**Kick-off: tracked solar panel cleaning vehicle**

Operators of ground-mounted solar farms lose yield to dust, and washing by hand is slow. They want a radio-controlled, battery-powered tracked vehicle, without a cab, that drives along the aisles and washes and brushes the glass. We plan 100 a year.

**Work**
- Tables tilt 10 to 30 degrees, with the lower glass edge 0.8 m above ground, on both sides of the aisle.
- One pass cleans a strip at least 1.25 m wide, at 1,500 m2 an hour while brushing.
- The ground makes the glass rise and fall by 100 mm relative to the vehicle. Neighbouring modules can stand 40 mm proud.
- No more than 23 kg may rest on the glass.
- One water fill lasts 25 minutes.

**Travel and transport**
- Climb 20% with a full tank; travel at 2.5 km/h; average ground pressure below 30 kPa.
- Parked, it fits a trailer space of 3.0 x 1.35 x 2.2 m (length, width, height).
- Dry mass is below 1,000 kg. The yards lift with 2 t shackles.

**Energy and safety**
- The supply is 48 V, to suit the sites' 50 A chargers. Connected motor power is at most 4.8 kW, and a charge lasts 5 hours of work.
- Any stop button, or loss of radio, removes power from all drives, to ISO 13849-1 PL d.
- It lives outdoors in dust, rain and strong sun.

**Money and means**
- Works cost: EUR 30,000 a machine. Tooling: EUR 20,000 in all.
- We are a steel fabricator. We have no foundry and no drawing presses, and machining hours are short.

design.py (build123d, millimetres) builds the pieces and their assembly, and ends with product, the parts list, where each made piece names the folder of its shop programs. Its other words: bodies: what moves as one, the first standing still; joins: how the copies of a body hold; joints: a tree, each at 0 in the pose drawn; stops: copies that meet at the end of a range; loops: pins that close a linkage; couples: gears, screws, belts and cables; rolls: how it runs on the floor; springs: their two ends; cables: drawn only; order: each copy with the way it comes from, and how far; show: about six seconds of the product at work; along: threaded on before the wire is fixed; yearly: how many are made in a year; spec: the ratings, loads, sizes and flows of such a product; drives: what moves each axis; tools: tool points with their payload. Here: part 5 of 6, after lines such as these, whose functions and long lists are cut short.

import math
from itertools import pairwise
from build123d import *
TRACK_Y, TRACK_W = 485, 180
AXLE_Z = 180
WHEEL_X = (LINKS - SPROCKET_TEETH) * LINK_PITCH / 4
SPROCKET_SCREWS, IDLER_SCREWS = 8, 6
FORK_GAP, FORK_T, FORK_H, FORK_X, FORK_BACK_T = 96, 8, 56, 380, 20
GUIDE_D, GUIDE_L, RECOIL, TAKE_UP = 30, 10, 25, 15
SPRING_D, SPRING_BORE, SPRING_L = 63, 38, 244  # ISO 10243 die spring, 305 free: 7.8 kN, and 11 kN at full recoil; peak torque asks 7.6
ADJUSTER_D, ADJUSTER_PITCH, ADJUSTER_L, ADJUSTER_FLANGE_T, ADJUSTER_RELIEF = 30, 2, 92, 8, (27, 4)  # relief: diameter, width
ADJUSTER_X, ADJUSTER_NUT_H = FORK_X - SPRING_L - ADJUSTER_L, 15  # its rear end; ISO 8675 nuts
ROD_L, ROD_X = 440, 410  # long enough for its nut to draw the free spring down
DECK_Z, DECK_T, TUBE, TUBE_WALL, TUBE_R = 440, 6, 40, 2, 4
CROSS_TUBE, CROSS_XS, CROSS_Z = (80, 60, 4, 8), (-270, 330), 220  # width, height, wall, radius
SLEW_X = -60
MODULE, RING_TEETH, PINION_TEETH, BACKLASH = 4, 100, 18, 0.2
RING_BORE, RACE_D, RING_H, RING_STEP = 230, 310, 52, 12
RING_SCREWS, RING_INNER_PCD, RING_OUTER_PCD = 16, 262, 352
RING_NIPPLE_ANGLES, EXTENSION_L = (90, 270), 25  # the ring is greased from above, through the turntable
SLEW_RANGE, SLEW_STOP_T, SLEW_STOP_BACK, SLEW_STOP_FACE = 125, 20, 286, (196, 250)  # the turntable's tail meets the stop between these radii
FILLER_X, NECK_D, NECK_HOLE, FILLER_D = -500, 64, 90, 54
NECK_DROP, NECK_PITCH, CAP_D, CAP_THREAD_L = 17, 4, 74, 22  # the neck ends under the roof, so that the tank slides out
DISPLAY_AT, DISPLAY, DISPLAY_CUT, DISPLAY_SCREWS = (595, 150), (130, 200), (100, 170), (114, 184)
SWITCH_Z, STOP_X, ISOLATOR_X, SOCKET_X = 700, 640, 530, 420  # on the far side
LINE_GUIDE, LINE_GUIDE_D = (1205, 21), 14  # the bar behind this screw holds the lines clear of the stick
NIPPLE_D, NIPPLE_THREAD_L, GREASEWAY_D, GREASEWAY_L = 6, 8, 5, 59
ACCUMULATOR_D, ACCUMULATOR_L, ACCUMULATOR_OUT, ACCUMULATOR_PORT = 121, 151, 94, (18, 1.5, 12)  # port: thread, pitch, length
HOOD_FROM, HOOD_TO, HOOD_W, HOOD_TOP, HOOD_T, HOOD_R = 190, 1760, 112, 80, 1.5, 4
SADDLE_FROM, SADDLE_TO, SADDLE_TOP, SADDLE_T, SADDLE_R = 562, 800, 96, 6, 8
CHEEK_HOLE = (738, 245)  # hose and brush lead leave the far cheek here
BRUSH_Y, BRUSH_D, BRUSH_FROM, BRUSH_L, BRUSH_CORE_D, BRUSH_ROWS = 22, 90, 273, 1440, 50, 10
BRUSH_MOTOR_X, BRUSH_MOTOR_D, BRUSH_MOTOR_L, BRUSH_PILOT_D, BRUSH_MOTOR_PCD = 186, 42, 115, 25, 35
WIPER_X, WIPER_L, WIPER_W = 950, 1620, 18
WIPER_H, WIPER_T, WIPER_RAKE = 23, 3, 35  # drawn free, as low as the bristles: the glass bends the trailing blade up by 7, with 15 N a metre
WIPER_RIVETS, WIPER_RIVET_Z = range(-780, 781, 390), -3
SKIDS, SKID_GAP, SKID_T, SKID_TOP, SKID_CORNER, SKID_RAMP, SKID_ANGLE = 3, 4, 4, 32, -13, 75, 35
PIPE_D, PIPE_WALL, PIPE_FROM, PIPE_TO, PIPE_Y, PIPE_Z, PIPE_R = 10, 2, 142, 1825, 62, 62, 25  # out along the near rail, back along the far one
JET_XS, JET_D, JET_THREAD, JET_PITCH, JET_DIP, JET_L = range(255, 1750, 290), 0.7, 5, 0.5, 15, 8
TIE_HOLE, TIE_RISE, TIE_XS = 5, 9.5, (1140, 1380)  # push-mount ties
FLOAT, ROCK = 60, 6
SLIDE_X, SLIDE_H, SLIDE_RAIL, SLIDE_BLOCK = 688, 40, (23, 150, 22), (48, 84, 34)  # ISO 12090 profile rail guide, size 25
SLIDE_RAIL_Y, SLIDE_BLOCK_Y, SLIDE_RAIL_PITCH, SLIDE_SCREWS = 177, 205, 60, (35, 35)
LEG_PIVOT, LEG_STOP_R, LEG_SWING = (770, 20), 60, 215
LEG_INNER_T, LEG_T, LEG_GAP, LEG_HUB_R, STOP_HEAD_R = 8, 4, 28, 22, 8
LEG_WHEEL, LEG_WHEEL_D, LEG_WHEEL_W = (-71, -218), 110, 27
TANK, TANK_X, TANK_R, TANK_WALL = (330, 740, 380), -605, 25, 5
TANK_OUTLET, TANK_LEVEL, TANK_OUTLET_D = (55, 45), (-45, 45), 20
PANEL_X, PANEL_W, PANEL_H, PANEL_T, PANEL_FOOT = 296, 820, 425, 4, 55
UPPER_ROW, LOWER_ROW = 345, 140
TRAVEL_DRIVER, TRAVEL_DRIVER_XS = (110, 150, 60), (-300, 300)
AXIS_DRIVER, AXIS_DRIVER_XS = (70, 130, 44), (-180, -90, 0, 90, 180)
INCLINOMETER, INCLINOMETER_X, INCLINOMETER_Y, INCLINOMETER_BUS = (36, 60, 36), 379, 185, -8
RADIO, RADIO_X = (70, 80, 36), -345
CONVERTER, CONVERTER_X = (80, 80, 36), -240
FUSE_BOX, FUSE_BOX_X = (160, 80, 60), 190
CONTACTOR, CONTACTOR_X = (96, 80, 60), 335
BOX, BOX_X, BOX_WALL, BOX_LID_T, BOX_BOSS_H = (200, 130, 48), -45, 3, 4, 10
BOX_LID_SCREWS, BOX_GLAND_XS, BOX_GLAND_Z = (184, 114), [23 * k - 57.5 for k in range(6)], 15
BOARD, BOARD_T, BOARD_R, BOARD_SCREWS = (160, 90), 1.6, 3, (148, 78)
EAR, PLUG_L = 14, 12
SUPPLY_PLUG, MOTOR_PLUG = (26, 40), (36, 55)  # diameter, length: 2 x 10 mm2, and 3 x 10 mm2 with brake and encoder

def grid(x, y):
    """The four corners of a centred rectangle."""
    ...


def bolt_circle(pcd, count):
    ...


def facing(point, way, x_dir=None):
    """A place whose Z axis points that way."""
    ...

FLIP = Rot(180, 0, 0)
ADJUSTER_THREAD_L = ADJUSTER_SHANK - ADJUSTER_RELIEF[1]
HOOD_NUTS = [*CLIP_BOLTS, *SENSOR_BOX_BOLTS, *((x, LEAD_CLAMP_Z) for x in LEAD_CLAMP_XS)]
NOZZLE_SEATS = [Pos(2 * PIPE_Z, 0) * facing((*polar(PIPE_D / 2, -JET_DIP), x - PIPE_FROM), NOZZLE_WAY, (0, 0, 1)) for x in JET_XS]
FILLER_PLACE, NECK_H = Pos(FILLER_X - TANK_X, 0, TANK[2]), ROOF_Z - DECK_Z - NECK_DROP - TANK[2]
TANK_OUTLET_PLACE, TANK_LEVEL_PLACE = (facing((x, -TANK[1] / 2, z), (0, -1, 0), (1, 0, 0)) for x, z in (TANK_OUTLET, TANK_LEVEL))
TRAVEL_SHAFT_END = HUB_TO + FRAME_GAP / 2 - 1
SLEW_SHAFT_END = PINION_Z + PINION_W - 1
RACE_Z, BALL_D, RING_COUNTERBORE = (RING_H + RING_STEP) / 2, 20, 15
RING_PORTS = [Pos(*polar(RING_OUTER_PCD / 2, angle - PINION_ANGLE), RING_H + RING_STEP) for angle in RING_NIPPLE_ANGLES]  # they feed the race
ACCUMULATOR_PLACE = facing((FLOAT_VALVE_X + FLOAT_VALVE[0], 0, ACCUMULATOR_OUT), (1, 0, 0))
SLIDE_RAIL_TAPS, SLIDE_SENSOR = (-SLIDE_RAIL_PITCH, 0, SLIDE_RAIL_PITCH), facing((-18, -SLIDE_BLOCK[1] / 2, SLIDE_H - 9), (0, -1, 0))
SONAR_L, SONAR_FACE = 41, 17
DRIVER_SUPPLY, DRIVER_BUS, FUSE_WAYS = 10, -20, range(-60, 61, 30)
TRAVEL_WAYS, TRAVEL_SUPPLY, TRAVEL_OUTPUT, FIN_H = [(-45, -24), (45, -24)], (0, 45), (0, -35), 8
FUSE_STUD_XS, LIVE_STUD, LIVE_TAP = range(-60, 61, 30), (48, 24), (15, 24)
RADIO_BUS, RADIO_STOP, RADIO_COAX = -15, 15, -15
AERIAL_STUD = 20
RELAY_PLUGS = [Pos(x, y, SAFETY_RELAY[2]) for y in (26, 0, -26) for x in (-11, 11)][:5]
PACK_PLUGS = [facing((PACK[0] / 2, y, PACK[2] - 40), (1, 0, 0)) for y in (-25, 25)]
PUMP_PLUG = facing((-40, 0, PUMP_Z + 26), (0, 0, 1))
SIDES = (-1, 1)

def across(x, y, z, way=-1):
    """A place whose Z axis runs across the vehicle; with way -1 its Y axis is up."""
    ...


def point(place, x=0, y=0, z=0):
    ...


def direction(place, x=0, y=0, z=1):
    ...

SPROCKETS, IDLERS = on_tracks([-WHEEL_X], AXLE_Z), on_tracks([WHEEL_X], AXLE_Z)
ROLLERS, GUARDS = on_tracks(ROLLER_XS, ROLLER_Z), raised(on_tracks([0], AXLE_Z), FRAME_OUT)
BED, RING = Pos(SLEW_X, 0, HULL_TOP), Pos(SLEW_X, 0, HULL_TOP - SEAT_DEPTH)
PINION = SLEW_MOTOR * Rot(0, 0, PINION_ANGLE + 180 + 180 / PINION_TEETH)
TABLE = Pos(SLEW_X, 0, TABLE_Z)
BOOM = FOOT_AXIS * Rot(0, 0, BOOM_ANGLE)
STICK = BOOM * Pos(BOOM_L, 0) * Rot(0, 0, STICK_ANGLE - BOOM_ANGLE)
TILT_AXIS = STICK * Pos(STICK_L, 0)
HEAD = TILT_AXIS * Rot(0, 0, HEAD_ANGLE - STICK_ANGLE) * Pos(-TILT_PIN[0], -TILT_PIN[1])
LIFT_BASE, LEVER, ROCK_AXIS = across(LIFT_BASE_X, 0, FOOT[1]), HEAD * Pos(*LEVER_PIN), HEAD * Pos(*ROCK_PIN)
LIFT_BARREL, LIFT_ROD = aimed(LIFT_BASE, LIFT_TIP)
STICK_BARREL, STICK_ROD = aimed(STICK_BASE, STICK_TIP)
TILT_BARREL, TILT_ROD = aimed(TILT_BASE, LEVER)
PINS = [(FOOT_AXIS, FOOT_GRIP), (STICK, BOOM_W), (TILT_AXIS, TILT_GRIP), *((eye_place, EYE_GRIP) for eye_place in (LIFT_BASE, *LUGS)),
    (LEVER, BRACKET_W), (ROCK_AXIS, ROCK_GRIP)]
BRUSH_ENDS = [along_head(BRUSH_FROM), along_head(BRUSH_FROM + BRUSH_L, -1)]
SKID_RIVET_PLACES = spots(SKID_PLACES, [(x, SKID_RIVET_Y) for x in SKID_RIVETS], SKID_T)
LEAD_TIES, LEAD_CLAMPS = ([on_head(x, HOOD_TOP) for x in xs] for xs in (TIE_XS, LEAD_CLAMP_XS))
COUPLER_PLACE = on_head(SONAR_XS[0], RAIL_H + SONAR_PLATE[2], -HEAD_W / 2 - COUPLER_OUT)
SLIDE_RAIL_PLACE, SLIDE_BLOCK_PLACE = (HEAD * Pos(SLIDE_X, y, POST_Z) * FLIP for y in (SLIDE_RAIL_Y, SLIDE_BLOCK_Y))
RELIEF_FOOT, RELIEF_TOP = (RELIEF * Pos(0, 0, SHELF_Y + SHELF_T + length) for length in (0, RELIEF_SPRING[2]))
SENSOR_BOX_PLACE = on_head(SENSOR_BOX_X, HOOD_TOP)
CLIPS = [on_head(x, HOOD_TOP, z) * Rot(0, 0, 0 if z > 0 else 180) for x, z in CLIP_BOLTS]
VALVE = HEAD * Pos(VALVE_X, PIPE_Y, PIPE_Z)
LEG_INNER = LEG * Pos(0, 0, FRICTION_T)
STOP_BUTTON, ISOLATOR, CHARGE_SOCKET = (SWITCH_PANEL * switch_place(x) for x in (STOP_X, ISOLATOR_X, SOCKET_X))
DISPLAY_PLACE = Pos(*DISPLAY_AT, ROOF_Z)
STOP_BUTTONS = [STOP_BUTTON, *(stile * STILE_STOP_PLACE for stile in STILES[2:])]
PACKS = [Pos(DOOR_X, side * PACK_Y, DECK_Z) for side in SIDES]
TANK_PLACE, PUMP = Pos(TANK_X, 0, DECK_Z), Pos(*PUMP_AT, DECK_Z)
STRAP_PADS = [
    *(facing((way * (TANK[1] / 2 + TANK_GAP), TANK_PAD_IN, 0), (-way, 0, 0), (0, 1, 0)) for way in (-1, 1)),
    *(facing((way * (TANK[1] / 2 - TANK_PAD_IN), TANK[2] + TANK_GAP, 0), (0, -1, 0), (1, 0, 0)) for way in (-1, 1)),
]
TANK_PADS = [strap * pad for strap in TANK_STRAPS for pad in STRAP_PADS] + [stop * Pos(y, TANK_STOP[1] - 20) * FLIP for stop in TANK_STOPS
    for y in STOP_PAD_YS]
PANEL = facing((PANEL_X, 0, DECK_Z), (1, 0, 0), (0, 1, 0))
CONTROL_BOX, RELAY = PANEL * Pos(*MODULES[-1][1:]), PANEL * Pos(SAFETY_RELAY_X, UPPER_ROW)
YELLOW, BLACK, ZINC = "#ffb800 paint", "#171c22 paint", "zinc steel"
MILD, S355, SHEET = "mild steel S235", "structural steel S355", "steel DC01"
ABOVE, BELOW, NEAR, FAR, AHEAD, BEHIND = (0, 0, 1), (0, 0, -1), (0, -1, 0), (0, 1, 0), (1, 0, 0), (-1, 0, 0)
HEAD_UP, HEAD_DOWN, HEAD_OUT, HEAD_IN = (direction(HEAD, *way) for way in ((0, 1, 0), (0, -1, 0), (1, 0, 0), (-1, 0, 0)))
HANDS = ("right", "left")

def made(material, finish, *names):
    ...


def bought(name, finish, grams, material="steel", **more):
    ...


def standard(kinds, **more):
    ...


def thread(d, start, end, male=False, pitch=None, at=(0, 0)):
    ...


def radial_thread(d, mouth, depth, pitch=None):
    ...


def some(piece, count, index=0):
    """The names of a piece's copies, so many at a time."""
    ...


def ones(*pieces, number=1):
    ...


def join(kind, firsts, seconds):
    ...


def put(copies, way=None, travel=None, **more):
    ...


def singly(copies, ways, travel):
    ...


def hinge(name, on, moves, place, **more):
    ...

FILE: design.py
PIN_NAMES = ["Foot pin-1", "Elbow pin-1", "Tilt pin-1", *some("Eye pin", 5), "Lever pin-1", "Rock pin-1"]


def pin_set(n):
    """Pin number n with its washer and screw, and the first three with a grease nipple."""
    return [PIN_NAMES[n - 1], *ones("Pin washer", "Pin screw", *["Grease nipple"] * (n <= 3), number=n)]


def pin_steps(n):
    pin_name, *rest = pin_set(n)
    return [put([pin_name], NEAR, PINS[n - 1][1] + 5), *singly(rest, (FAR, FAR, NEAR), 25)]


def actuator(name, parent, child, barrel, rod):
    """The joints of a barrel and its rod, and the pin that closes their loop."""
    joints = [
        hinge(f"{name} swing", parent, f"{name} barrel", barrel),
        {"name": f"{name} stroke", "type": "slide", "on": f"{name} barrel", "moves": f"{name} rod", "at": point(rod),
            "axis": direction(rod, 1, 0, 0)},
    ]
    return joints, {"between": [f"{name} rod", child], "at": point(rod), "axis": NEAR}


ACTUATORS = [
    actuator("lift", "turntable", "boom", LIFT_BARREL, LIFT_ROD),
    actuator("stick", "boom", "stick", STICK_BARREL, STICK_ROD),
    actuator("tilt", "stick", "wrist", TILT_BARREL, TILT_ROD),
]

TRAVEL_UNIT = ("brushless planetary wheel-drive gear motor 48 V 1.5 kW 60:1 IP67, taper roller output for 15 kN radial, with encoder, "
    "brake and hand release")
SLEW_UNIT = "brushless planetary gear motor 48 V 400 W 160:1 IP65 with absolute encoder and a brake that slips at 0.75 N m"
BRUSH_UNIT = "brushless planetary gear motor 48 V 150 W 16:1 IP67 with Hall sensors"
RING_UNIT = "sealed four-point slewing ring bearing, 100 teeth module 4, two grease ports in its top face"
LIFT_UNIT = ("single-acting electro-hydraulic actuator 48 V 600 W 16 kN, 50/28 x 200, with 1.5 L oil tank, holding valve, solenoid float valve, "
    "accumulator balancing valve and stroke sensor")
STICK_UNIT = "electro-hydraulic actuator 48 V 300 W 14 kN, 40/22 x 190, with holding valves and stroke sensor"
TILT_UNIT = "electro-hydraulic actuator 48 V 300 W 8 kN, 40/22 x 150, with holding valves and stroke sensor"
VALVE_UNIT, LATCH_UNIT = "lever ball valve with a hose barb and a 10 mm compression end", "stainless toggle latch with keeper"
STOP_UNIT = "emergency stop button 22 mm 10 A IP65, two break contacts, with nut"
BOX_UNIT = "polycarbonate enclosure IP65 200 x 130 with clear lid and six cable glands"
ALIGNING_UNIT = "sealed stainless self-aligning ball bearing 2201, 12 x 32 x 14"
WHEEL_BEARING_UNIT = "sealed deep-groove ball bearing 6204-2RS, 20 x 47 x 14"
SLIDE_UNIT = "sealed stainless linear guide, size 25 x 150, with analogue magnetic stroke sensor"
AERIAL_UNIT = "stub aerial 433 MHz IP67 with bulkhead nut"
LEVEL_UNIT = "push-in float level switch 12 V, 20 mm, with rubber seal"

HEAD_FRAME = [*ones("Near rail", "Far rail", "Hood", "Inner nose", "Outer nose", "Saddle"), *some("Rail cap", 2), *some("Sonar plate", 2),
    *some("Leg boss", 2), *some("Rock lug", 2)]
CHEEKS, STILE_NAMES = ones("Bracket cheek", "Guide cheek"), some("Stile", 2) + some("Rear stile", 2)
BRACKET = [*CHEEKS, *some("Bracket doubler", 2), *ones("Bracket web", "Spring shelf", "Tongue guide")]
RAILS, FIXED_PANELS = ones("Near rail", "Far rail"), ones("Switch panel", "Far rear panel", "Near rear panel", "Near front panel")
CORNER_STILES, LIFT_OFF_PANELS = [STILE_NAMES[k] for k in (0, 3, 2, 1)], some("Door", 2) + some("Hatch", 2)
TAB_HOSTS = [*ones("Near front panel", "Near rear panel", "Far rear panel", "Switch panel"), *STILE_NAMES]
LATCH_HOSTS = [panel for panel in LIFT_OFF_PANELS for _ in range(2)]
KEEPER_HOSTS = TAB_HOSTS[:4] + [rim for rim in some("Rim end", 2) for _ in range(2)]
PIN_CHEEKS = [*ones("Foot cheek", "Boom side", "Bracket cheek", "Lift lug"), *some("Arm lug", 8)[::2], *ones("Bracket cheek", "Rock lug")]
STOP_PADS = some("Tank pad", len(TANK_PADS))[2 * len(STRAP_PADS):]
WIPER_RIVET_NAMES, SKID_RIVET_NAMES = some("Wiper rivet", len(WIPER_RIVETS)), some("Skid rivet", len(SKID_RIVET_PLACES))


def cable(d, finish, *corners):
    """A cable through (body, point, radius) corners, each rounded to 3.5 diameters at least."""
    through = []
    points = [Vector(at) for _, at, _ in corners]
    ways = [(b - a).normalized() for a, b in pairwise(points)]
    for (body, _, r), at, before, after in zip(corners[1:-1], points[1:-1], ways, ways[1:]):
        reach = max(max(r, 3.5 * d) * math.tan(math.radians(before.get_angle(after) / 2)), d)
        through += [[body, tuple(at - before * reach), tuple(before)], [body, tuple(at + after * reach), tuple(after)]]
    first, last = [corners[0][0], tuple(points[0]), tuple(ways[0])], [corners[-1][0], tuple(points[-1]), tuple(ways[-1])]
    return {"d": d, "finish": finish, "through": [first, *through, last]}


def via(body, place, *points, r=0):
    return [(body, point(place, *at), r) for at in points]


def fixed(*points):
    return via("chassis", Location(), *points)


def on_panel(*points):
    return via("chassis", PANEL, *points)


def leaving(body, socket, distance, length=PLUG_L):
    """The end of a plug, and a corner straight out from it."""
    return via(body, socket, (0, 0, length), (0, 0, length + distance))


def reaching(body, socket, distance, length=PLUG_L):
    return leaving(body, socket, distance, length)[::-1]


def module_plug(size, x, y, way):
    """A socket on the upper (1) or lower (-1) face of a module on the panel."""
    return PANEL * facing((x, y + way * size[1] / 2, size[2] / 2), (0, way, 0))


def stud(x, y=0):
    """On the front of the fuse box or the contactor."""
    return PANEL * Pos(x, UPPER_ROW + y, FUSE_BOX[2])


def gland(k):
    """The terminal on the controller board behind a gland."""
    return CONTROL_BOX * facing((BOX_GLAND_XS[k], -BOARD[1] / 2, BOX_GLAND_Z), (0, -1, 0))


def panel_lead(d, finish, upper, lower, bulge):
    """From a plug of the upper row down to one of the lower."""
    (_, y0, z0), (_, y1, z1) = point(upper, z=PLUG_L), point(lower, z=PLUG_L)
    if abs(y1 - y0) < 70:
        return {"d": d, "finish": finish, "through": [["chassis", point(end, z=PLUG_L), BELOW] for end in (upper, lower)]}
    middle = fixed((PANEL_X + bulge, (y0 + y1) / 2, (z0 + z1) / 2)) if abs(y1 - y0) > 150 else []
    return cable(d, finish, *leaving("chassis", upper, (z0 - z1) / 2), *middle, *reaching("chassis", lower, (z0 - z1) / 2))


HULL_RUN_Z, DESCENT_X = CROSS_Z + CROSS_TUBE[1] / 2 + 9, 490


def into_hull(size, x):
    """From a driver's motor plug down through the deck."""
    return [*leaving("chassis", module_plug(size, x, LOWER_ROW, -1), 42),
        *fixed((DESCENT_X, x, DECK_Z + LOWER_ROW - size[1] / 2 - PLUG_L - 42), (DESCENT_X, x, HULL_RUN_Z))]


def travel_plug(x, spot):
    return PANEL * Pos(x + spot[0], LOWER_ROW + spot[1], TRAVEL_DRIVER[2])


def up_the_centre(lane):
    return fixed((150, lane, HULL_RUN_Z), (SLEW_X, lane, HULL_RUN_Z))


def into_boom(lane):
    return [*via("turntable", TABLE, (0, lane, 75)), *via("boom", BOOM, (75, 18, -lane), (523, 58, -lane))]


def into_stick(lane):
    return [*via("boom", BOOM, (LINE_GUIDE[0], LINE_GUIDE[1] + 18, -lane), (1312, 8, -lane)),
        *via("stick", STICK, (150, 12, -lane), (304, 34, -lane))]


def over_the_nose(lane):
    return [*into_boom(lane), *into_stick(lane), *via("stick", STICK, (950, 0, -lane), (1070, 56, -lane)), *via("wrist", HEAD, (680, 250, -lane))]


def up_to_coupler(lane, beside, socket):
    """Up the arm, out through the far cheek, and in a loop that takes up the float down to the coupler."""
    x, y = CHEEK_HOLE[0] + beside[0], CHEEK_HOLE[1] + beside[1]
    return [*over_the_nose(lane), *via("wrist", HEAD, (x, y, -lane), (x, y, -135)),
        *via("head", HEAD, (640 + 2 * beside[0], 105 + 2 * beside[1], -135)), *reaching("head", COUPLER_PLACE * socket, 35)]


def along_the_hood(start, spot, socket):
    """At that spot (y, z) in the clamps and ties, to the sensor box."""
    return [*on_hood((start, *spot), (TIE_XS[-1] + 30, *spot)), *reaching("head", SENSOR_BOX_PLACE * socket, 30)]


def on_hood(*points):
    return via("head", HEAD, *points)


DRIVERS = sorted([(x, TRAVEL_DRIVER) for x in TRAVEL_DRIVER_XS] + [(x, AXIS_DRIVER) for x in AXIS_DRIVER_XS])
BUS_PLUGS = [module_plug(size, x + DRIVER_BUS, LOWER_ROW, 1) for x, size in DRIVERS]
BUS_PLUGS.append(module_plug(INCLINOMETER, INCLINOMETER_X + INCLINOMETER_BUS, INCLINOMETER_Y, 1))
BRUSH_DRIVER_X, TILT_DRIVER_X, STICK_DRIVER_X, LIFT_DRIVER_X, SLEW_DRIVER_X = AXIS_DRIVER_XS
HOSE_LANE, BRUSH_LANE, SENSOR_LANE, TILT_LANE, STICK_LANE, LIFT_LANE = -21, -9, -1, 7, 16, 26  # y of each line in the arm
ISOLATOR_PLUGS, SOCKET_PLUGS = ([place * FLIP * Pos(0, y, 40) for y in (-12, 12)] for place in (ISOLATOR, CHARGE_SOCKET))
FUSE_STUDS = [stud(FUSE_BOX_X + x) for x in FUSE_STUD_XS]
RELAY_SOCKETS, STOP_BACKS = [RELAY * socket for socket in RELAY_PLUGS], [button * FLIP for button in STOP_BUTTONS]
RED, BLACK_LEAD, GREY_LEAD, HOSE = "red rubber", "black rubber", "grey plastic", "#1c2128 rubber"
BUS_SPOT, FLOAT_SPOT, SONAR_SPOT = ((HOOD_TOP + TIE_RISE + y, z) for y, z in ((-2.5, 2.5), (-2.5, -2.5), (2.5, -1)))
GLAND_OUT = (BOX[1] - BOARD[1]) / 2 + PLUG_L

product = {
    "name": "Tracked solar panel cleaner",
    "yearly": 100,
    "pieces": {
        **made(MILD, BLACK, "Hull floor", "Hull side", "Cross tube", "Slew bed", "Deck runner", "Deck joist", "Rim end", "Rim corner", "Rim side",
            "Deck plate", "Tank stop", "Slew stop", "Motor ring"),
        **made(S355, BLACK, "Inner frame plate", "Outer frame plate", "Frame top", "Bulkhead", "Fork arm", "Turntable", "Foot cheek", "Lift lug",
            "Leg inner cheek", "Shackle eye"),
        **made(S355, BLACK, "Boom side", "Boom back", "Boom front", "Foot boss", "Stick near side", "Stick far side", "Stick top", "Stick bottom",
            "Stick boss", "Wrist boss", "Arm lug"),
        **made(S355, BLACK, "Bracket cheek", "Guide cheek", "Bracket doubler", "Bracket web", "Spring shelf", "Tongue guide"),
        **made(S355, BLACK, "Float post", "Float tongue", "Rock boss", "Spring arm", "Rock lug"),
        **made(MILD, BLACK, "Near rail", "Far rail", "Rail cap", "Sonar plate", "Saddle", "Leg boss", "Leg outer cheek"),
        **made(SHEET, BLACK, "Hood", "Inner nose", "Outer nose", "Track shield"),
        **made(SHEET, YELLOW, "Roof", "Well side", "Well end", "Near rear panel", "Near front panel", "Far rear panel", "Switch panel",
            "Corner panel", "Stile", "Rear stile"),
        **made(SHEET, YELLOW, "Door", "Hatch"),
        **made(MILD, YELLOW, "Door tab", "Door hook", "Roof beam"),
        **made(S355, YELLOW, "Track guard"),
        **made(MILD, ZINC, "Electrics panel", "Panel gusset", "Tank strap", "Guard spacer", "Leg sleeve", "Lever spacer", "Tank gate",
            "Pinion washer", "Cover spacer", "Line guide", "Rod sleeve", "Stop sleeve"),
        **made(MILD, BLACK, "End washer", "Gear cover", "Plain cover", "Belly plate"),
        **made("steel C45", BLACK, "Roller", "Idler hub", "Sprocket hub"),
        **made("steel C45", ZINC, "Roller axle", "Idler axle"),
        **made("wear steel 450 HB", BLACK, "Sprocket", "Idler disc"),

        **made("alloy steel 42CrMo4", "blackened steel", "Foot pin", "Elbow pin", "Tilt pin", "Eye pin", "Lever pin", "Rock pin", "Pinion"),
        **made("phosphor bronze", "phosphor bronze", "Pivot bush", "Guide bush"),
        **made("aluminium 6061-T6", "aluminium", "Bearing block", "Motor block"),
        **made("stainless steel 304", "stainless steel", "Brush tube", "Brush stub", "Leg strap", "Axle spacer"),
        **made("acetal (POM)", "black plastic", "Leg wheel"),
        **made("PP", "black plastic", "Skid"),
        **made("HDPE", "white plastic", "Water tank"),
        **made("FR4", "green", "Controller board"),
        "Fork back": {"folder": "fork_back", "material": S355, "finish": BLACK, "threads": [thread(20, 0, FORK_BACK_T)]},
        "Track adjuster": {"folder": "track_adjuster", "material": "steel C45", "finish": ZINC,
            "threads": [thread(ADJUSTER_D, 0, ADJUSTER_THREAD_L, male=True, pitch=ADJUSTER_PITCH)]},
        "Spray pipe": {"folder": "spray_pipe", "material": "stainless steel 304", "finish": "stainless steel",
            "threads": [radial_thread(JET_THREAD, seat, PIPE_WALL + 0.5, JET_PITCH) for seat in NOZZLE_SEATS]},
        **made(MILD, BLACK, "Recoil sleeve"),
        # Every screw and nut goes on with medium-strength thread locker
        **standard({
            "ISO4017 M12x25": ["Roller screw"],
            "ISO4017 M10x20": ["Pin screw"],
            "ISO4017 M10x25": ["Pinion screw"],
            "ISO4017 M6x12": ["Pack screw"],
            "ISO4017 M6x10": ["Tank strap screw", "Panel screw", "Gate screw"],
            "ISO4762 M12x50": ["Ring screw"],
            "ISO4762 M12x40": ["Turntable screw"],
            "ISO4762 M10x140": ["Spring screw"],
            "ISO4762 M6x25": ["Float rail screw"],
            "ISO4762 M8x20": ["Travel motor screw", "Slew motor screw"],
            "ISO4762 M10x16": ["Leg stop"],
            "ISO4762 M6x12": ["Block screw", "Stile screw", "Float block screw"],
            "ISO4762 M5x10": ["Pump screw"],
            "ISO4762 M4x8": ["Module screw"],
            "ISO4762 M4x20": ["Coupler screw"],
            "ISO4762 M4x16": ["Brush motor screw"],
            "ISO4762 M4x12": ["Lid screw"],
            "ISO4762 M3x10": ["Clip screw"],
            "ISO4762 M3x8": ["Board screw"],
            "ISO7380 M8x45": ["Leg strap screw"],
            "ISO7380 M8x40": ["Leg screw"],
            "ISO7380 M8x16": ["Line guide screw"],
            "ISO7380 M6x40": ["Guard screw"],
            "ISO7380 M6x16": ["Cover screw"],
            "ISO7380 M6x12": ["Belly screw"],
            "ISO7380 M6x10": ["Well screw"],
            "ISO7380 M5x8": ["Door screw"],
            "ISO7380 M4x8": ["Switch screw", "Display screw"],
            "ISO7380 M3x6": ["Sensor box screw", "Lead clamp screw"],
            f"ROD M20x{ROD_L}": ["Tension rod"],
            "ISO4032 M20": ["Tension nut"],
            "ISO4035 M20": ["Lock nut"],
            "CLINCH M6": ["Stile nut", "Belly nut"],
            "CLINCH M4": ["Switch nut", "Display nut"],
            "CLINCH M3": ["Hood nut"],
        }),
        **standard({"ISO4017 M12x30": ["Hub screw"], "ISO4017 M12x35": ["Idler screw"], "ISO4017 M10x30": ["Idler disc screw", "Sprocket screw"]},
            finish="blackened steel"),
        "Track": bought("rubber track belt 180 x 65 x 50 with steel cords and cores", "black rubber", 30000, "rubber NR"),
        "Wheel bearing inner": bought(WHEEL_BEARING_UNIT, "steel", 36),
        "Wheel bearing outer": bought(WHEEL_BEARING_UNIT, "steel", 72),
        "Wheel seal": bought("DIN 3760 AS shaft seal 26 x 47 x 7 with dust lip", "black rubber", 11, "rubber NBR"),
        "Rating plate": bought("self-adhesive rating plate 64 x 26", "aluminium", 4, "aluminium"),
        "Float block": bought(SLIDE_UNIT, "stainless steel", 560, "stainless steel",
            threads=[thread(6, SLIDE_H, SLIDE_H - 8, at=at) for at in grid(*SLIDE_SCREWS)]),
        "Float rail": bought(SLIDE_UNIT, "stainless steel", 500, "stainless steel", threads=[thread(6, 0, 12, at=(0, y)) for y in SLIDE_RAIL_TAPS]),
        "Relief spring": bought("compression spring 30 x 2.6, 15 coils, free length 214, 1.3 N/mm", "stainless steel", 61,
            "stainless spring steel 301"),
        "Rock bush": bought("flanged dry plain bearing 20 x 23 x 21.5", "bronze", 20, "bronze"),
        "Dowel": bought("ISO 8734 dowel pin 8 m6 x 70", "stainless steel", 28, "stainless steel"),
        "Recoil spring": bought("ISO 10243 die spring 63 x 38, heavy load, free length 305, 128 N/mm", "red paint", 2800, "spring steel"),
        "Adjuster nut": bought("ISO 8675 thin nut M30 x 2", ZINC, 135, threads=[thread(ADJUSTER_D, 0, ADJUSTER_NUT_H, pitch=ADJUSTER_PITCH)]),
        "Release plug": bought("rubber blanking plug 30 for 4 mm plate", "black rubber", 4, "rubber EPDM"),
        "Travel motor": bought(TRAVEL_UNIT, "dark grey paint", 20300),
        "Travel shaft": bought(TRAVEL_UNIT, "steel", 1200, threads=[thread(12, TRAVEL_SHAFT_END, TRAVEL_SHAFT_END - 26)]),
        "Slew motor": bought(SLEW_UNIT, "dark grey paint", 10000),
        "Slew shaft": bought(SLEW_UNIT, "steel", 430, threads=[thread(10, SLEW_SHAFT_END, SLEW_SHAFT_END - 26)]),
        "Fixed ring": bought(RING_UNIT, "steel", 13000),
        "Toothed ring": bought(RING_UNIT, "steel", 17000,
            threads=[*(radial_thread(NIPPLE_D, port, NIPPLE_THREAD_L) for port in RING_PORTS),
                *(thread(12, RING_H + RING_STEP, RING_H + RING_STEP - 26, at=at) for at in bolt_circle(RING_OUTER_PCD, RING_SCREWS))]),
        "Lift barrel": bought(LIFT_UNIT, BLACK, 9700,
            threads=[radial_thread(ACCUMULATOR_PORT[0], ACCUMULATOR_PLACE, ACCUMULATOR_PORT[2] + 4, ACCUMULATOR_PORT[1])]),
        "Accumulator": bought("diaphragm accumulator 0.75 L, 210 bar, precharged to 8.5 bar, M18 x 1.5", BLACK, 2800,
            threads=[thread(ACCUMULATOR_PORT[0], 0, -ACCUMULATOR_PORT[2], male=True, pitch=ACCUMULATOR_PORT[1])]),
        "Lift rod": bought(LIFT_UNIT, "chrome", 2200),
        "Stick barrel": bought(STICK_UNIT, BLACK, 3600),
        "Stick rod": bought(STICK_UNIT, "chrome", 1100),
        "Tilt barrel": bought(TILT_UNIT, BLACK, 3600),
        "Tilt rod": bought(TILT_UNIT, "chrome", 900),
        "Brush motor": bought(BRUSH_UNIT, "dark grey paint", 950, threads=[thread(4, 0, 9, at=at) for at in bolt_circle(BRUSH_MOTOR_PCD, 4)]),
        "Brush motor shaft": bought(BRUSH_UNIT, "steel", 22),
        "Brush bearing inner": bought(ALIGNING_UNIT, "stainless steel", 28, "stainless steel"),
        "Brush bearing outer": bought(ALIGNING_UNIT, "stainless steel", 25, "stainless steel"),
        "Coupling": bought("jaw coupling size 14, 30 x 35, 98 Shore A spider for 12.5 N m rated and 25 peak, keyed bore 8 and pinned bore 10",
            "stainless steel", 140, "stainless steel"),
        "Coupling pin": bought("ISO 8752 spring pin 3 x 28", "stainless steel", 1, "stainless steel"),
        "Wiper": bought(f"trailing squeegee strip {WIPER_W} x {WIPER_H} with a {WIPER_T} mm blade and a steel carrier", "black rubber", 260,
            "rubber EPDM"),
        "Skid rivet": bought("ISO 15983 blind rivet 4 x 10", "stainless steel", 1, "stainless steel", set=True),
        **{name: bought("ISO 15983 blind rivet 4 x 8", "stainless steel", 1, "stainless steel", set=True) for name in ("Latch rivet", "Wiper rivet")},
        "Cable tie": bought("push-mount cable tie for bundles to 12 mm", "black plastic", 1, "PA6", flexible=True),
        "Lead clamp": bought("DIN 3016 rubber-lined P-clip 12 x 12", "stainless steel", 6, "stainless steel"),
        "Tank pad": bought("self-adhesive foam pad 60 x 30 x 12", "black rubber", 3, "foam"),
        "Friction washer": bought("friction lining washer 12.5 x 25 x 3", "dark grey plastic", 2, "phenolic laminate"),
        "Brush section": bought("spiral roller brush 90 x 720, nylon bristles on a PP core, with flared end tufts", "#20262e plastic", 750, "PA6"),
        "Cross pin": bought("ISO 8752 spring pin 4 x 50", "stainless steel", 3, "stainless steel"),
        "Pin washer": bought("ISO 7093 washer M10", ZINC, 12),
        "Grease nipple": bought("DIN 71412 grease nipple M6", ZINC, 3, threads=[thread(6, 0, -5, male=True)]),
        "Nipple extension": bought(f"grease nipple extension M6 x {EXTENSION_L}", ZINC, 8,
            threads=[thread(NIPPLE_D, 0, -6, male=True), thread(NIPPLE_D, EXTENSION_L, EXTENSION_L - NIPPLE_THREAD_L)]),
        "Dust seal": bought("rubber dust seal ring 41 x 52 x 3", "black rubber", 3, "rubber NBR"),
        "Arm grommet": bought("rubber grommet 30 x 24 for 5 mm plate", "black rubber", 3, "rubber EPDM"),
        "Deck grommet": bought("rubber grommet 30 x 24 for 6 mm plate", "black rubber", 3, "rubber EPDM"),
        "Cheek grommet": bought("rubber grommet 30 x 24 for 6 mm plate", "black rubber", 3, "rubber EPDM"),
        "Head grommet": bought("rubber grommet 30 x 24 for 1.5 mm sheet", "black rubber", 2, "rubber EPDM"),
        "Turntable grommet": bought("rubber grommet 84 x 78 for 18 mm plate", "black rubber", 18, "rubber EPDM"),
        "Filler collar": bought("rubber grommet 90 x 75 for 2 mm sheet", "black rubber", 13, "rubber EPDM"),
        "Leg pivot": bought("ISO 7379 shoulder screw 12 x 16, M10", "blackened steel", 41, threads=[thread(10, 0, -16, male=True)]),
        "Disc spring": bought("DIN 2093 disc spring 25 x 12.2 x 1.5, three in series, pressed from 6.15 to 5: 2.7 kN", "blackened steel", 13,
            "spring steel"),
        "Distance sensor": bought("ultrasonic distance sensor M18 x 1, 12 V IP67, 20 to 250 mm, analogue output", "nickel", 35, "brass",
            threads=[thread(18, 0, -SONAR_FACE, male=True, pitch=1)]),
        "Sensor box": bought("CAN input module 12 V IP67 with three analogue sensor inputs and a built-in inclinometer", BLACK, 220, "aluminium"),
        "Head coupler": bought("junction block IP67 with keyed sockets for the motor's lead and a quick coupling for the hose", "black plastic",
            70, "PA6-GF30"),
        "Nozzle": bought("flat fan nozzle 65 deg, 0.39 L/min at 3 bar, M5 x 0.5", "stainless steel", 3, "stainless steel",
            threads=[thread(JET_THREAD, 0, -PIPE_WALL - 0.5, male=True, pitch=JET_PITCH)]),
        "Pipe clip": bought("pipe clip 10 mm", "black plastic", 10, "PA6"),
        "Pipe cap": bought("compression stop end 10 mm", "nickel", 30, "brass"),
        "Water valve": bought(VALVE_UNIT, "chrome", 110, "brass"),
        "Valve lever": bought(VALVE_UNIT, "chrome", 50, "brass"),
        "Battery pack": bought("LiFePO4 battery pack 51.2 V 100 Ah IP65 with BMS protection, 100 A fuse and thermistor", "dark grey paint", 42000),
        "Water pump": bought("diaphragm water pump 12 V 45 W, 2.4 L/min at 3 bar, with strainer and 4.5 bar pressure switch", "black plastic",
            1300, "PP"),
        "Tank outlet": bought("push-in tank connector 20 mm with rubber seal", "black plastic", 12, "rubber EPDM"),
        "Level switch": bought(LEVEL_UNIT, "black plastic", 22, "PP"),
        "Level seal": bought(LEVEL_UNIT, "black rubber", 5, "rubber EPDM"),
        "Filler neck": bought("spin-weld tank neck 64 x 4", "white plastic", 65, "HDPE",
            threads=[thread(NECK_D, NECK_H, NECK_H - CAP_THREAD_L - NECK_PITCH, male=True, pitch=NECK_PITCH)]),
        "Filler cap": bought("vented screw cap 64 x 4 with gasket", "#d8a030 plastic", 45, "PP",
            threads=[thread(NECK_D, 0, -CAP_THREAD_L, pitch=NECK_PITCH)]),
        "Travel driver": bought("brushless motor driver 48 V 80 A IP65, CAN, with brake output", "aluminium", 1400, "aluminium"),
        "Axis driver": bought("motor driver 48 V 20 A IP65, CAN, with brake output and encoder input", "aluminium", 450, "aluminium"),
        "Chassis inclinometer": bought("gyro-aided two-axis inclinometer 12 V IP67, CAN", BLACK, 150, "aluminium"),
        "Radio receiver": bought("radio receiver 433 MHz 12 V, CAN, with two safety stop relays", "grey plastic", 200, "ABS"),
        "Aerial": bought(AERIAL_UNIT, "black plastic", 95, "ASA", threads=[thread(16, 0, -AERIAL_STUD, male=True, pitch=1)]),
        "Aerial nut": bought(AERIAL_UNIT, "nickel", 10, "brass", threads=[thread(16, 0, 5, pitch=1)]),
        "Safety relay": bought("two-channel safety relay 12 V IP65, PL d, with contactor monitoring", "yellow plastic", 260, "PA6-GF30 V0"),
        "Converter": bought("DC converter 48 V to 12 V 10 A", "aluminium", 350, "aluminium"),
        "Fuse box": bought("fuse box 58 V IP65, seven switched ways and a live one, with minus bar", "black plastic", 700, "PA6-GF30 V0"),
        "Contactor": bought("twin DC contactor 250 A, two in series with mirror contacts and precharge, coils 12 V 3 W each", "black plastic", 850,
            "PA6-GF30 V0"),
        "Control box": bought(BOX_UNIT, "grey plastic", 280, "PC", threads=[
            *(thread(4, BOX[2], BOX[2] - 12, at=at) for at in grid(*BOX_LID_SCREWS)),
            *(thread(3, BOX_BOSS_H, BOX_BOSS_H - 7, at=at) for at in grid(*BOARD_SCREWS)),
        ]),
        "Control lid": bought(BOX_UNIT, "clear", 125, "PC"),
        "Stop button": bought(STOP_UNIT, "red plastic", 70, "PA6", threads=[thread(22, 0, -45, male=True, pitch=1.5)]),
        "Stop button nut": bought(STOP_UNIT, "black plastic", 3, "PA6", threads=[thread(22, 0, 6, pitch=1.5)]),
        "Isolator": bought("battery isolator switch 60 V 275 A", "red plastic", 220, "PA6-GF30 V0"),
        "Charge socket": bought("charging socket 58 V 50 A with 60 A fuse, pilot contact and cap", "black plastic", 150, "PA6-GF30 V0"),
        "Display": bought("status display 12 V, CAN, IP65", "#b9bcc2 plastic", 450, "PC"),
        "Handset": bought("radio remote control with two joysticks and stop button", "white plastic", 650, "ASA"),
        "Latch": bought(LATCH_UNIT, "stainless steel", 45, "stainless steel"),
        "Keeper": bought(LATCH_UNIT, "stainless steel", 10, "stainless steel"),
    },
    "bodies": {
        "chassis": ["Hull floor-1"],
        **{f"{hand} sprocket": [*ones("Travel shaft", "Sprocket hub", "Sprocket", "End washer", "Hub screw", number=k + 1),
            *some("Sprocket screw", SPROCKET_SCREWS, k)] for k, hand in enumerate(HANDS)},
        **{f"{hand} fork": [
            *ones("Fork back", "Tension rod", "Recoil sleeve", "Tension nut", "Lock nut", "Idler axle", number=k + 1), f"Lock nut-{k + 3}",
            *some("Fork arm", 2, k), *some("Guide bush", 2, k), *some("Idler screw", 2, k), *some("Axle spacer", 2, 8 + k),
            *some("Wheel bearing inner", 2, 8 + k),
        ] for k, hand in enumerate(HANDS)},
        **{f"{hand} idler": [*ones("Idler hub", "Idler disc", number=k + 1), *some("Idler disc screw", IDLER_SCREWS, k),
            *some("Wheel bearing outer", 2, 8 + k), *some("Wheel seal", 2, 8 + k)] for k, hand in enumerate(HANDS)},
        **{f"roller {n + 1}": [f"Roller-{n + 1}", *some("Wheel bearing outer", 2, n), *some("Wheel seal", 2, n)] for n in range(len(ROLLERS))},
        "pinion": ones("Slew shaft", "Pinion", "Pinion washer", "Pinion screw"),
        "turntable": [*ones("Toothed ring", "Turntable", "Turntable grommet"), *some("Foot cheek", 2), *some("Lift lug", 2),
            *some("Turntable screw", RING_SCREWS), *some("Grease nipple", 5)[3:], *some("Nipple extension", 2), *pin_set(1), *pin_set(4)],
        "boom": [
            *some("Boom side", 2), *ones("Boom back", "Boom front", "Foot boss", "Arm grommet"), *some("Line guide", 2), *some("Line guide screw", 4),
            *some("Arm lug", 4),
            *some("Pivot bush", 2), *some("Dust seal", 2), *pin_set(2), *pin_set(5), *pin_set(6),
        ],
        "stick": [
            *ones("Stick near side", "Stick far side", "Stick top", "Stick bottom", "Stick boss", "Wrist boss"), *some("Arm lug", 4, 1),
            *some("Pivot bush", 6)[2:],
            *some("Dust seal", 6)[2:], "Arm grommet-2", *pin_set(7), *pin_set(8),
        ],
        "wrist": [*BRACKET, *ones("Cheek grommet", "Float block"), "Arm grommet-3", *some("Float block screw", 4), *pin_set(3), *pin_set(9),
            *some("Lever spacer", 2)],
        "carriage": [
            *ones("Float post", "Float tongue", "Rock boss", "Spring arm", "Float rail", "Rod sleeve", "Stop sleeve", "Spring screw"), "Pin washer-11",
            *some("Float rail screw", 3), *some("Rock bush", 2),
        ],
        "head": [
            *HEAD_FRAME, *pin_set(10), *ones("Head grommet", "Head coupler"), *some("Coupler screw", 2), *some("Dowel", 2),
            *some("Nozzle", len(JET_XS)),
            *some("Bearing block", 2), *some("Brush bearing outer", 2), *ones("Motor block", "Brush motor"), *some("Brush motor screw", 4),
            *some("Block screw", 12),
            *some("Distance sensor", 2), "Sensor box-1", *some("Sensor box screw", 2), *some("Pipe clip", len(CLIPS)),
            *some("Clip screw", len(CLIPS)), *ones("Spray pipe", "Pipe cap", "Water valve"),
            *some("Hood nut", len(HOOD_NUTS)), *some("Cable tie", len(LEAD_TIES)), *some("Lead clamp", 2), *some("Lead clamp screw", 2),
            "Wiper-1", *WIPER_RIVET_NAMES, *some("Skid", SKIDS), *SKID_RIVET_NAMES,
            *ones("Leg stop", "Leg pivot", "Friction washer", "Disc spring"),
        ],
        "lift barrel": ones("Lift barrel", "Accumulator"),
        **{name.lower(): ones(name) for name in ("Lift rod", "Stick barrel", "Stick rod", "Tilt barrel", "Tilt rod")},
        "brush": [*ones("Brush tube", "Coupling", "Coupling pin", "Brush motor shaft"), *some("Brush section", 2), *some("Brush stub", 2),
            *some("Cross pin", 2), *some("Brush bearing inner", 2)],
        "valve lever": ["Valve lever-1"],
        "leg": [*ones("Leg inner cheek", "Leg outer cheek", "Leg strap"), *some("Leg sleeve", 4), *some("Leg strap screw", 2), *some("Leg screw", 2)],
        "leg wheel": ["Leg wheel-1"],
    },
    "joins": [
        # Chassis: MAG fillet welds, stitched under the deck plate
        *join("weld", some("Hull side", 2), [*ones("Hull floor", "Slew bed"), *some("Cross tube", 2)]),
        *join("weld", some("Inner frame plate", 2), some("Cross tube", 2)),
        *(seam for n in (1, 2) for seam in join("weld", [f"Motor ring-{n}"], ones("Hull side", "Inner frame plate", number=n))),
        *(seam for k, name in enumerate(some("Shackle eye", 4)) for seam in join("weld", [name], [f"Hull side-{k % 2 + 1}", "Hull floor-1"])),
        *join("weld", ["Slew bed-1"], some("Shackle eye", 4, 1)),
        ["Rating plate-1", "Hull side-1", "glue"],
        *(seam for n in (1, 2) for seam in join("weld", ones("Inner frame plate", "Outer frame plate", number=n),
            ones("Bulkhead", "Frame top", number=n))),
        *([f"Hull side-{n}", f"Deck runner-{n}", "weld"] for n in (1, 2)),
        *join("weld", some("Deck runner", 2), [*some("Deck joist", 3), *some("Rim end", 2)]),
        *join("weld", ["Slew bed-1"], some("Deck joist", 3)[1:]),
        *(seam for k, (end, side) in enumerate(((1, 2), (2, 2), (2, 1), (1, 1)))
            for seam in join("weld", [f"Rim corner-{k + 1}"], [f"Rim end-{end}", f"Rim side-{side}"])),
        *join("weld", ["Deck plate-1"], [*some("Rim side", 2), *some("Rim end", 2), *some("Deck runner", 2), *ones("Tank stop", "Slew stop")]),
        *(seam for k in (0, 1) for seam in join("weld", [f"Fork back-{k + 1}"], [*some("Fork arm", 2, k), f"Recoil sleeve-{k + 1}"])),
        *(seam for n, wheel in enumerate(some("Roller", 8) + some("Idler hub", 2))
            for seam in join("press", [wheel], some("Wheel bearing outer", 2, n) + some("Wheel seal", 2, n))),
        *(seam for n, axle in enumerate(some("Roller axle", 8) + some("Idler axle", 2))
            for seam in join("press", [axle], some("Wheel bearing inner", 2, n))),
        # Arm: MAG welds
        *join("weld", ["Turntable-1"], some("Foot cheek", 2) + some("Lift lug", 2)),
        *join("weld", some("Boom side", 2), ones("Boom back", "Boom front", "Foot boss")),
        *join("weld", ["Boom front-1"], some("Arm lug", 4)),
        *join("weld", ones("Stick near side", "Stick far side"), ones("Stick top", "Stick bottom", "Stick boss", "Wrist boss")),
        *join("weld", ["Stick bottom-1"], some("Arm lug", 2, 2)),
        *join("weld", ["Stick top-1"], some("Arm lug", 2, 3)),
        *(seam for n, boss in enumerate(ones("Foot boss", "Stick boss", "Wrist boss")) for seam in join("press", [boss], some("Pivot bush", 2, n))),
        *([pin_name, cheek, "press"] for pin_name, cheek in zip(PIN_NAMES, PIN_CHEEKS)),
        ["Tilt pin-1", "Bracket doubler-1", "press"],
        # Head
        *join("weld", CHEEKS, ["Bracket web-1"]),
        *([cheek, doubler, "weld"] for cheek, doubler in zip(CHEEKS, some("Bracket doubler", 2))),
        ["Bracket cheek-1", "Spring shelf-1", "weld"],
        *join("weld", ["Tongue guide-1"], ones("Bracket cheek", "Bracket web")),
        *join("weld", ["Float post-1"], ones("Rock boss", "Spring arm")),
        ["Float tongue-1", "Rock boss-1", "weld"],
        *join("press", ["Rock boss-1"], some("Rock bush", 2)),
        *join("weld", ["Saddle-1"], some("Rock lug", 2)),
        *join("weld", RAILS, [*some("Rail cap", 2), *ones("Hood", "Inner nose", "Outer nose", "Saddle")]),
        *join("weld", ["Far rail-1"], some("Sonar plate", 2)),
        *join("weld", ["Near rail-1"], some("Leg boss", 2)),
        *join("press", ["Hood-1"], some("Hood nut", len(HOOD_NUTS))),
        *join("snap", some("Cable tie", len(LEAD_TIES)), ["Hood-1"]),
        *join("stake", WIPER_RIVET_NAMES, ["Near rail-1"]),
        *join("stake", SKID_RIVET_NAMES, ["Far rail-1"]),
        *([f"Brush stub-{n}", f"Brush bearing inner-{n}", "press"] for n in (1, 2)),
        *([f"Brush stub-{n}", f"Cross pin-{n}", "press"] for n in (1, 2)),
        ["Brush stub-1", "Coupling pin-1", "press"],
        *join("press", some("Dowel", 2), ones("Bearing block", "Motor block")),
        *join("clamp", ["Spray pipe-1"], some("Pipe clip", len(CLIPS))),
        # Compression fittings, whose nuts squeeze an olive on the pipe
        *join("crimp", ["Spray pipe-1"], ones("Pipe cap", "Water valve")),
        # Shell: TIG corner welds, ground flush; the tabs are fillet welded from inside
        *join("weld", ["Roof-1"], [*some("Well side", 2), *some("Well end", 2), *FIXED_PANELS]),
        *join("weld", ["Roof beam-1"], ones("Roof", "Near front panel", "Switch panel")),
        *join("weld", some("Well side", 2), some("Well end", 2)),
        *(seam for k in range(4) for seam in join("weld", [f"Corner panel-{k + 1}"], [FIXED_PANELS[k], CORNER_STILES[k]])),
        *([host, f"Door tab-{k + 1}", "weld"] for k, host in enumerate(TAB_HOSTS * 2)),
        *([host, f"Door hook-{k + 1}", "weld"] for k, host in enumerate(LATCH_HOSTS)),
        *([stile, f"Stile nut-{k + 1}", "press"] for k, stile in enumerate(STILE_NAMES)),
        *join("press", ["Switch panel-1"], some("Switch nut", 4)),
        *join("press", ["Roof-1"], some("Display nut", 4)),
        *(seam for k, host in enumerate(LATCH_HOSTS) for seam in join("stake", some("Latch rivet", 2, 2 * k), [host])),
        *(seam for k, host in enumerate(KEEPER_HOSTS) for seam in join("stake", some("Latch rivet", 2, 2 * k + 1), [host])),
        # Inside
        *join("press", ["Hull floor-1"], some("Belly nut", 8)),
        *join("weld", ["Electrics panel-1"], some("Panel gusset", 2)),
        *(seam for k in (0, 1) for seam in join("glue", [f"Tank strap-{k + 1}"], some("Tank pad", 4, k))),
        *(seam for k, stop in enumerate(ones("Tank gate", "Tank stop")) for seam in join("glue", [stop], STOP_PADS[3 * k:3 * k + 3])),
        *join("press", ["Water tank-1"], ones("Tank outlet", "Level seal")),
        ["Filler neck-1", "Water tank-1", "weld"],
        ["Handset-1", "Roof-1", "rests"],
    ],
    "joints": [
        *(hinge(f"{hand} track", "chassis", f"{hand} sprocket", across(-WHEEL_X, side * TRACK_Y, AXLE_Z, 1)) for side, hand in zip(SIDES, HANDS)),
        *({"name": f"{hand} recoil", "type": "slide", "on": "chassis", "moves": f"{hand} fork", "at": point(idler), "axis": BEHIND,
            "range": [0, RECOIL]} for idler, hand in zip(IDLERS, HANDS)),
        *(hinge(f"{hand} idler", f"{hand} fork", f"{hand} idler", across(*point(idler), 1)) for idler, hand in zip(IDLERS, HANDS)),
        *(hinge(f"roller {n + 1}", "chassis", f"roller {n + 1}", across(*point(roller), 1)) for n, roller in enumerate(ROLLERS)),
        hinge("slew", "chassis", "turntable", RING * Pos(0, 0, RACE_Z), range=[-SLEW_RANGE, SLEW_RANGE]),
        hinge("pinion", "chassis", "pinion", PINION),
        # The well's rim ends the boom's travel. The tilt's ends where the rod's eye nears the barrel, and where the hood, at the top of its
        # float, is still 3 clear of the stick.
        # Within these ranges the head can reach the shell: the controller's program has to keep it clear.
        hinge("boom", "turntable", "boom", BOOM, range=[-30, 10]),
        hinge("stick", "boom", "stick", STICK, range=[-18, 57]),
        hinge("tilt", "stick", "wrist", TILT_AXIS, range=[-14, 40]),
        # The glass works these two. The guide's sensor gives the float; the rock is the head's slope less the chassis's roll and the three
        # actuators' angles. The controller trims boom and tilt to keep both in mid range, and stops the tracks if either stays at an end.
        # Near the glass with the float valve shut, stick, tilt and slew hold still, and the boom turns at 1 degree a second at most
        # or the tracks creep at 0.1 m/s, never both at once; the guide's sensor stops either at 40 of float.
        {"name": "float", "type": "slide", "on": "wrist", "moves": "carriage", "at": point(SLIDE_BLOCK_PLACE, z=SLIDE_RAIL[2] / 2), "axis": HEAD_UP,
            "range": [0, FLOAT]},
        hinge("rock", "carriage", "head", ROCK_AXIS, range=[0, ROCK]),
        *(joint for joints, _ in ACTUATORS for joint in joints),
        hinge("brush", "head", "brush", BRUSH_ENDS[0]),
        hinge("valve", "head", "valve lever", VALVE, range=[0, 90], holds_by=ones("Water valve", "Valve lever")),
        # The lining holds 9 to 14 N m. Folded, the leg's weight asks 2.8 at most; down on the roof, the head's weight keeps it on its stop.
        hinge("leg", "head", "leg", LEG_INNER, range=[0, LEG_SWING], holds_by=ones("Disc spring", "Leg inner cheek")),
        hinge("leg wheel", "leg", "leg wheel", LEG_INNER * Pos(*LEG_WHEEL, LEG_INNER_T + LEG_GAP / 2)),
    ],
    "loops": [loop for _, loop in ACTUATORS],

    "stops": [
        *({"joint": f"{hand} recoil", "at": 0, "between": ones("Tension nut", "Track adjuster", number=k + 1)} for k, hand in enumerate(HANDS)),
        *({"joint": f"{hand} recoil", "at": RECOIL, "between": ones("Recoil sleeve", "Track adjuster", number=k + 1)}
            for k, hand in enumerate(HANDS)),
        *({"joint": "leg", "at": at, "between": ones("Leg inner cheek", "Leg stop")} for at in (0, LEG_SWING)),
        *({"joint": "slew", "at": way * SLEW_RANGE, "between": ones("Turntable", "Slew stop")} for way in (-1, 1)),
        {"joint": "float", "at": 0, "between": ones("Stop sleeve", "Spring shelf")},
        {"joint": "float", "at": FLOAT, "between": ones("Spring arm", "Spring shelf")},
        *({"joint": "rock", "at": at, "between": ones("Saddle", "Float post")} for at in (0, ROCK)),
    ],
    "springs": [
        *({"copy": f"Recoil spring-{k + 1}", "from": ["chassis", (FORK_X - SPRING_L, side * TRACK_Y, AXLE_Z)],
            "to": [f"{hand} fork", (FORK_X, side * TRACK_Y, AXLE_Z)]} for k, (side, hand) in enumerate(zip(SIDES, HANDS))),
        {"copy": "Relief spring-1", "from": ["wrist", point(RELIEF_FOOT)], "to": ["carriage", point(RELIEF_TOP)]},
    ],
    "couples": [
        {"follows": "pinion", "drive": "slew", "ratio": -RING_TEETH / PINION_TEETH, "between": ones("Pinion", "Toothed ring")},
        *({"follows": f"{hand} idler", "drive": f"{hand} track", "between": ones("Idler disc", "Sprocket", number=k + 1), "belt": f"Track-{k + 1}"}
            for k, hand in enumerate(HANDS)),
        *({"follows": f"roller {n}", "drive": f"{hand} track", "between": [f"Roller-{n}", f"Sprocket-{k + 1}"], "belt": f"Track-{k + 1}"}
            for k, hand in enumerate(HANDS) for n in range(4 * k + 1, 4 * k + 5)),
    ],
    "rolls": {"along": AHEAD, "wheels": [[f"{hand} track", f"Sprocket-{k + 1}"] for k, hand in enumerate(HANDS)]},
    "drives": [
        # 4.8 N m at 3000 rpm and 35 A, 60:1, 90%; the driver gives 80 A. With the head down, the speed is limited to 0.4 m/s: a stop takes 80.
        *({"joint": f"{hand} track", "by": ones("Travel motor", "Travel shaft", number=k + 1), "rated": 260, "peak": 590, "speed": 300,
            "brake": True} for k, hand in enumerate(HANDS)),
        # 1.27 N m at 3000 rpm, 160:1 and 100:18, 76%; the driver limits it to 15 A. It is the head's sideways breakaway: at work the brake is
        # lifted and the motor gives way at 500 N m (190 N at the tip), and a lag of 1 degree stops the tracks. The brake slips at 880 N m.
        {"joint": "slew", "by": ones("Slew motor", "Slew shaft"), "rated": 860, "peak": 1300, "speed": 20, "brake": True},
        # Each actuator at its shortest lever, against the load: 16 kN x 245, 14 kN x 77, and a pull of 5.6 kN x 98.
        # The relief valves open at 1.3 times that. Holding valves do a brake's work
        # At work the boom floats on its accumulator, at 13 to 23 bar: the head follows 150 up or down with 100 to 170 N, and seal friction of 35.
        # Over each row the pump first runs until the rod moves, which shows the accumulator charged. The float valve opens at half float.
        # Its weight lowers the boom, so that the arm can never press with more than that, 0.4 kN at the brush's end.
        # The float valve shuts, and the boom is raised 40, where the distance sensors lose the glass.
        {"joint": "boom", "by": ones("Lift barrel", "Lift rod"), "rated": 3900, "peak": 5000, "speed": 5, "brake": True},
        {"joint": "stick", "by": ones("Stick barrel", "Stick rod"), "rated": 1070, "peak": 1400, "speed": 6, "brake": True},
        {"joint": "tilt", "by": ones("Tilt barrel", "Tilt rod"), "rated": 540, "peak": 700, "speed": 8, "brake": True},
        # 0.48 N m at 3000 rpm, 16:1, 80%; 200 N on dusty glass ask 4.5. The driver limits it to 8 A.
        {"joint": "brush", "by": ones("Brush motor", "Brush motor shaft"), "rated": 6, "peak": 12, "speed": 1125, "brake": False},
    ],
    "tools": [{"on": "Saddle-1", "at": point(HEAD, (SADDLE_FROM + SADDLE_TO) / 2, BRUSH_Y - BRUSH_D / 2), "payload_kg": 23}],
    # Supply and wiring
    # 48 V, 200 A: two packs in parallel (100 A fuse and 35 mm2 each) -> isolator -> twin contactor -> the fuse box's switched ways (70 mm2).
    #   Two 50 A slow ways (2 x 10 mm2) -> travel drivers -> travel motors (3 x 10 mm2, with brake and encoder; 35 A, 80 A for seconds).
    #   Five 16 A ways (1.5 mm2) -> axis drivers -> slew motor with brake and encoder (10 A), lift (14 A), stick and tilt
    #   actuators with their stroke sensors (7 A each), brush motor with Hall sensors (4 A).
    #   The contactor's input also feeds the converter's live way, by a lead with a 10 A fuse at its lug (2.5 mm2).
    #   The charging socket (60 A fuse, 16 mm2) lies on the packs' side of the isolator: the machine charges switched off.
    # 12 V, 10 A: isolator -> live way -> converter -> controller board, which feeds radio, safety relay, display, chassis inclinometer and
    #   sensor box with its sensors (1.5 A in all), switches the water pump (3.8 A) and reads the tank's level switch in the pump's cable.
    #   At 8 L it warns and stops pump and brush; a fill of 80 L lasts 30 minutes.
    # Stop circuit: two channels run in series through the three stop buttons, the receiver's two stop relays (open on the handset's button or
    #   on loss of radio) and the charging socket's pilot contact to the safety relay. That alone feeds the two contactors' coils, and watches
    #   their mirror contacts: all drives lose their supply and the brakes fall in. The controller can only ask it to close,
    #   and stops the pump when it opens.
    # 5 V, 0.1 A: on the board, for microcontroller and CAN transceiver.
    # CAN: controller -> seven drivers -> chassis inclinometer, with a branch up the arm to the sensor box. That box reads its own inclinometer,
    #   and on three inputs the float sensor and the two distance sensors.
    # The lift driver's brake output works the float valve (0.4 A), which shuts without power.
    "cables": [
        # Packs, isolator, contactor and charging socket
        cable(12, RED, *leaving("chassis", PACKS[0] * PACK_PLUGS[1], 105), *fixed((264, 435, 700), (ISOLATOR_X, 435, 712)),
            *reaching("chassis", ISOLATOR_PLUGS[0], 0)[1:]),
        cable(12, RED, *leaving("chassis", PACKS[1] * PACK_PLUGS[1], 90), *reaching("chassis", ISOLATOR_PLUGS[0], 55)),
        cable(15, RED, *leaving("chassis", ISOLATOR_PLUGS[1], 130), *reaching("chassis", stud(CONTACTOR_X + 15), 110)),
        cable(15, RED, *leaving("chassis", stud(CONTACTOR_X - 15), 53), *reaching("chassis", FUSE_STUDS[3], 53)),
        cable(5, RED, *leaving("chassis", stud(CONTACTOR_X + LIVE_TAP[0], LIVE_TAP[1]), 30),
            *reaching("chassis", stud(FUSE_BOX_X + LIVE_STUD[0], LIVE_STUD[1]), 30)),
        cable(12, BLACK_LEAD, *leaving("chassis", PACKS[0] * PACK_PLUGS[0], 280), *reaching("chassis", FUSE_STUDS[0], 70)),
        cable(12, BLACK_LEAD, *leaving("chassis", PACKS[1] * PACK_PLUGS[0], 300), *reaching("chassis", FUSE_STUDS[1], 90)),
        cable(8, RED, *leaving("chassis", SOCKET_PLUGS[0], 70), *reaching("chassis", ISOLATOR_PLUGS[0], 70)),
        cable(8, BLACK_LEAD, *leaving("chassis", SOCKET_PLUGS[1], 150), *reaching("chassis", FUSE_STUDS[2], 80)),
        # Fuse box to converter and drivers
        cable(6, RED, *leaving("chassis", FUSE_STUDS[4], 75), *on_panel((CONVERTER_X - 10, 262, 120)),
            *reaching("chassis", module_plug(CONVERTER, CONVERTER_X - 10, UPPER_ROW, -1), 31)),
        *(cable(15, RED, *leaving("chassis", stud(FUSE_BOX_X + way[0], way[1]), 60, SUPPLY_PLUG[1]),
            *reaching("chassis", travel_plug(x, TRAVEL_SUPPLY), 60, SUPPLY_PLUG[1])) for way, x in zip(TRAVEL_WAYS, TRAVEL_DRIVER_XS)),
        *(panel_lead(7, RED, module_plug(FUSE_BOX, FUSE_BOX_X + way, UPPER_ROW, -1), module_plug(AXIS_DRIVER, x + DRIVER_SUPPLY, LOWER_ROW, 1),
            60 - 10 * k) for k, (way, x) in enumerate(zip(FUSE_WAYS, AXIS_DRIVER_XS))),
        # Controller to converter, radio, drivers, display, safety relay and pump
        cable(5, GREY_LEAD, *leaving("chassis", gland(0), GLAND_OUT + 20, 0),
            *reaching("chassis", module_plug(CONVERTER, CONVERTER_X + 15, UPPER_ROW, -1), 40)),
        cable(5, GREY_LEAD, *leaving("chassis", gland(1), GLAND_OUT + 27, 0),
            *reaching("chassis", module_plug(RADIO, RADIO_X + RADIO_BUS, UPPER_ROW, -1), 47)),
        cable(4, GREY_LEAD, *leaving("chassis", gland(2), GLAND_OUT + 18, 0), *reaching("chassis", BUS_PLUGS[0], 16)),
        *(cable(4, GREY_LEAD, *leaving("chassis", a, 16), *reaching("chassis", b, 16)) for a, b in pairwise(BUS_PLUGS)),
        cable(5, GREY_LEAD, *leaving("chassis", gland(4), GLAND_OUT + 22, 0), *fixed((DISPLAY_AT[0], 20, 686)),
            *reaching("chassis", DISPLAY_PLACE * FLIP * Pos(0, 0, 25), 70)),
        cable(5, GREY_LEAD, *leaving("chassis", gland(5), GLAND_OUT + 22, 0), *fixed((400, 20, 686)), *reaching("chassis", RELAY_SOCKETS[4], 32)),
        cable(6, GREY_LEAD, *leaving("chassis", gland(3), GLAND_OUT + 22, 0), *fixed((400, -33, 686), (400, -440, 730), (-600, -490, 730)),
            *reaching("chassis", PUMP * PUMP_PLUG, 0)[1:]),
        cable(4, GREY_LEAD, *leaving("chassis", TANK_PLACE * TANK_LEVEL_PLACE, 25, 5 + PLUG_L), *fixed((TANK_X + TANK_LEVEL[0], -412, 570)),
            *reaching("chassis", PUMP * PUMP_PLUG, 47)),
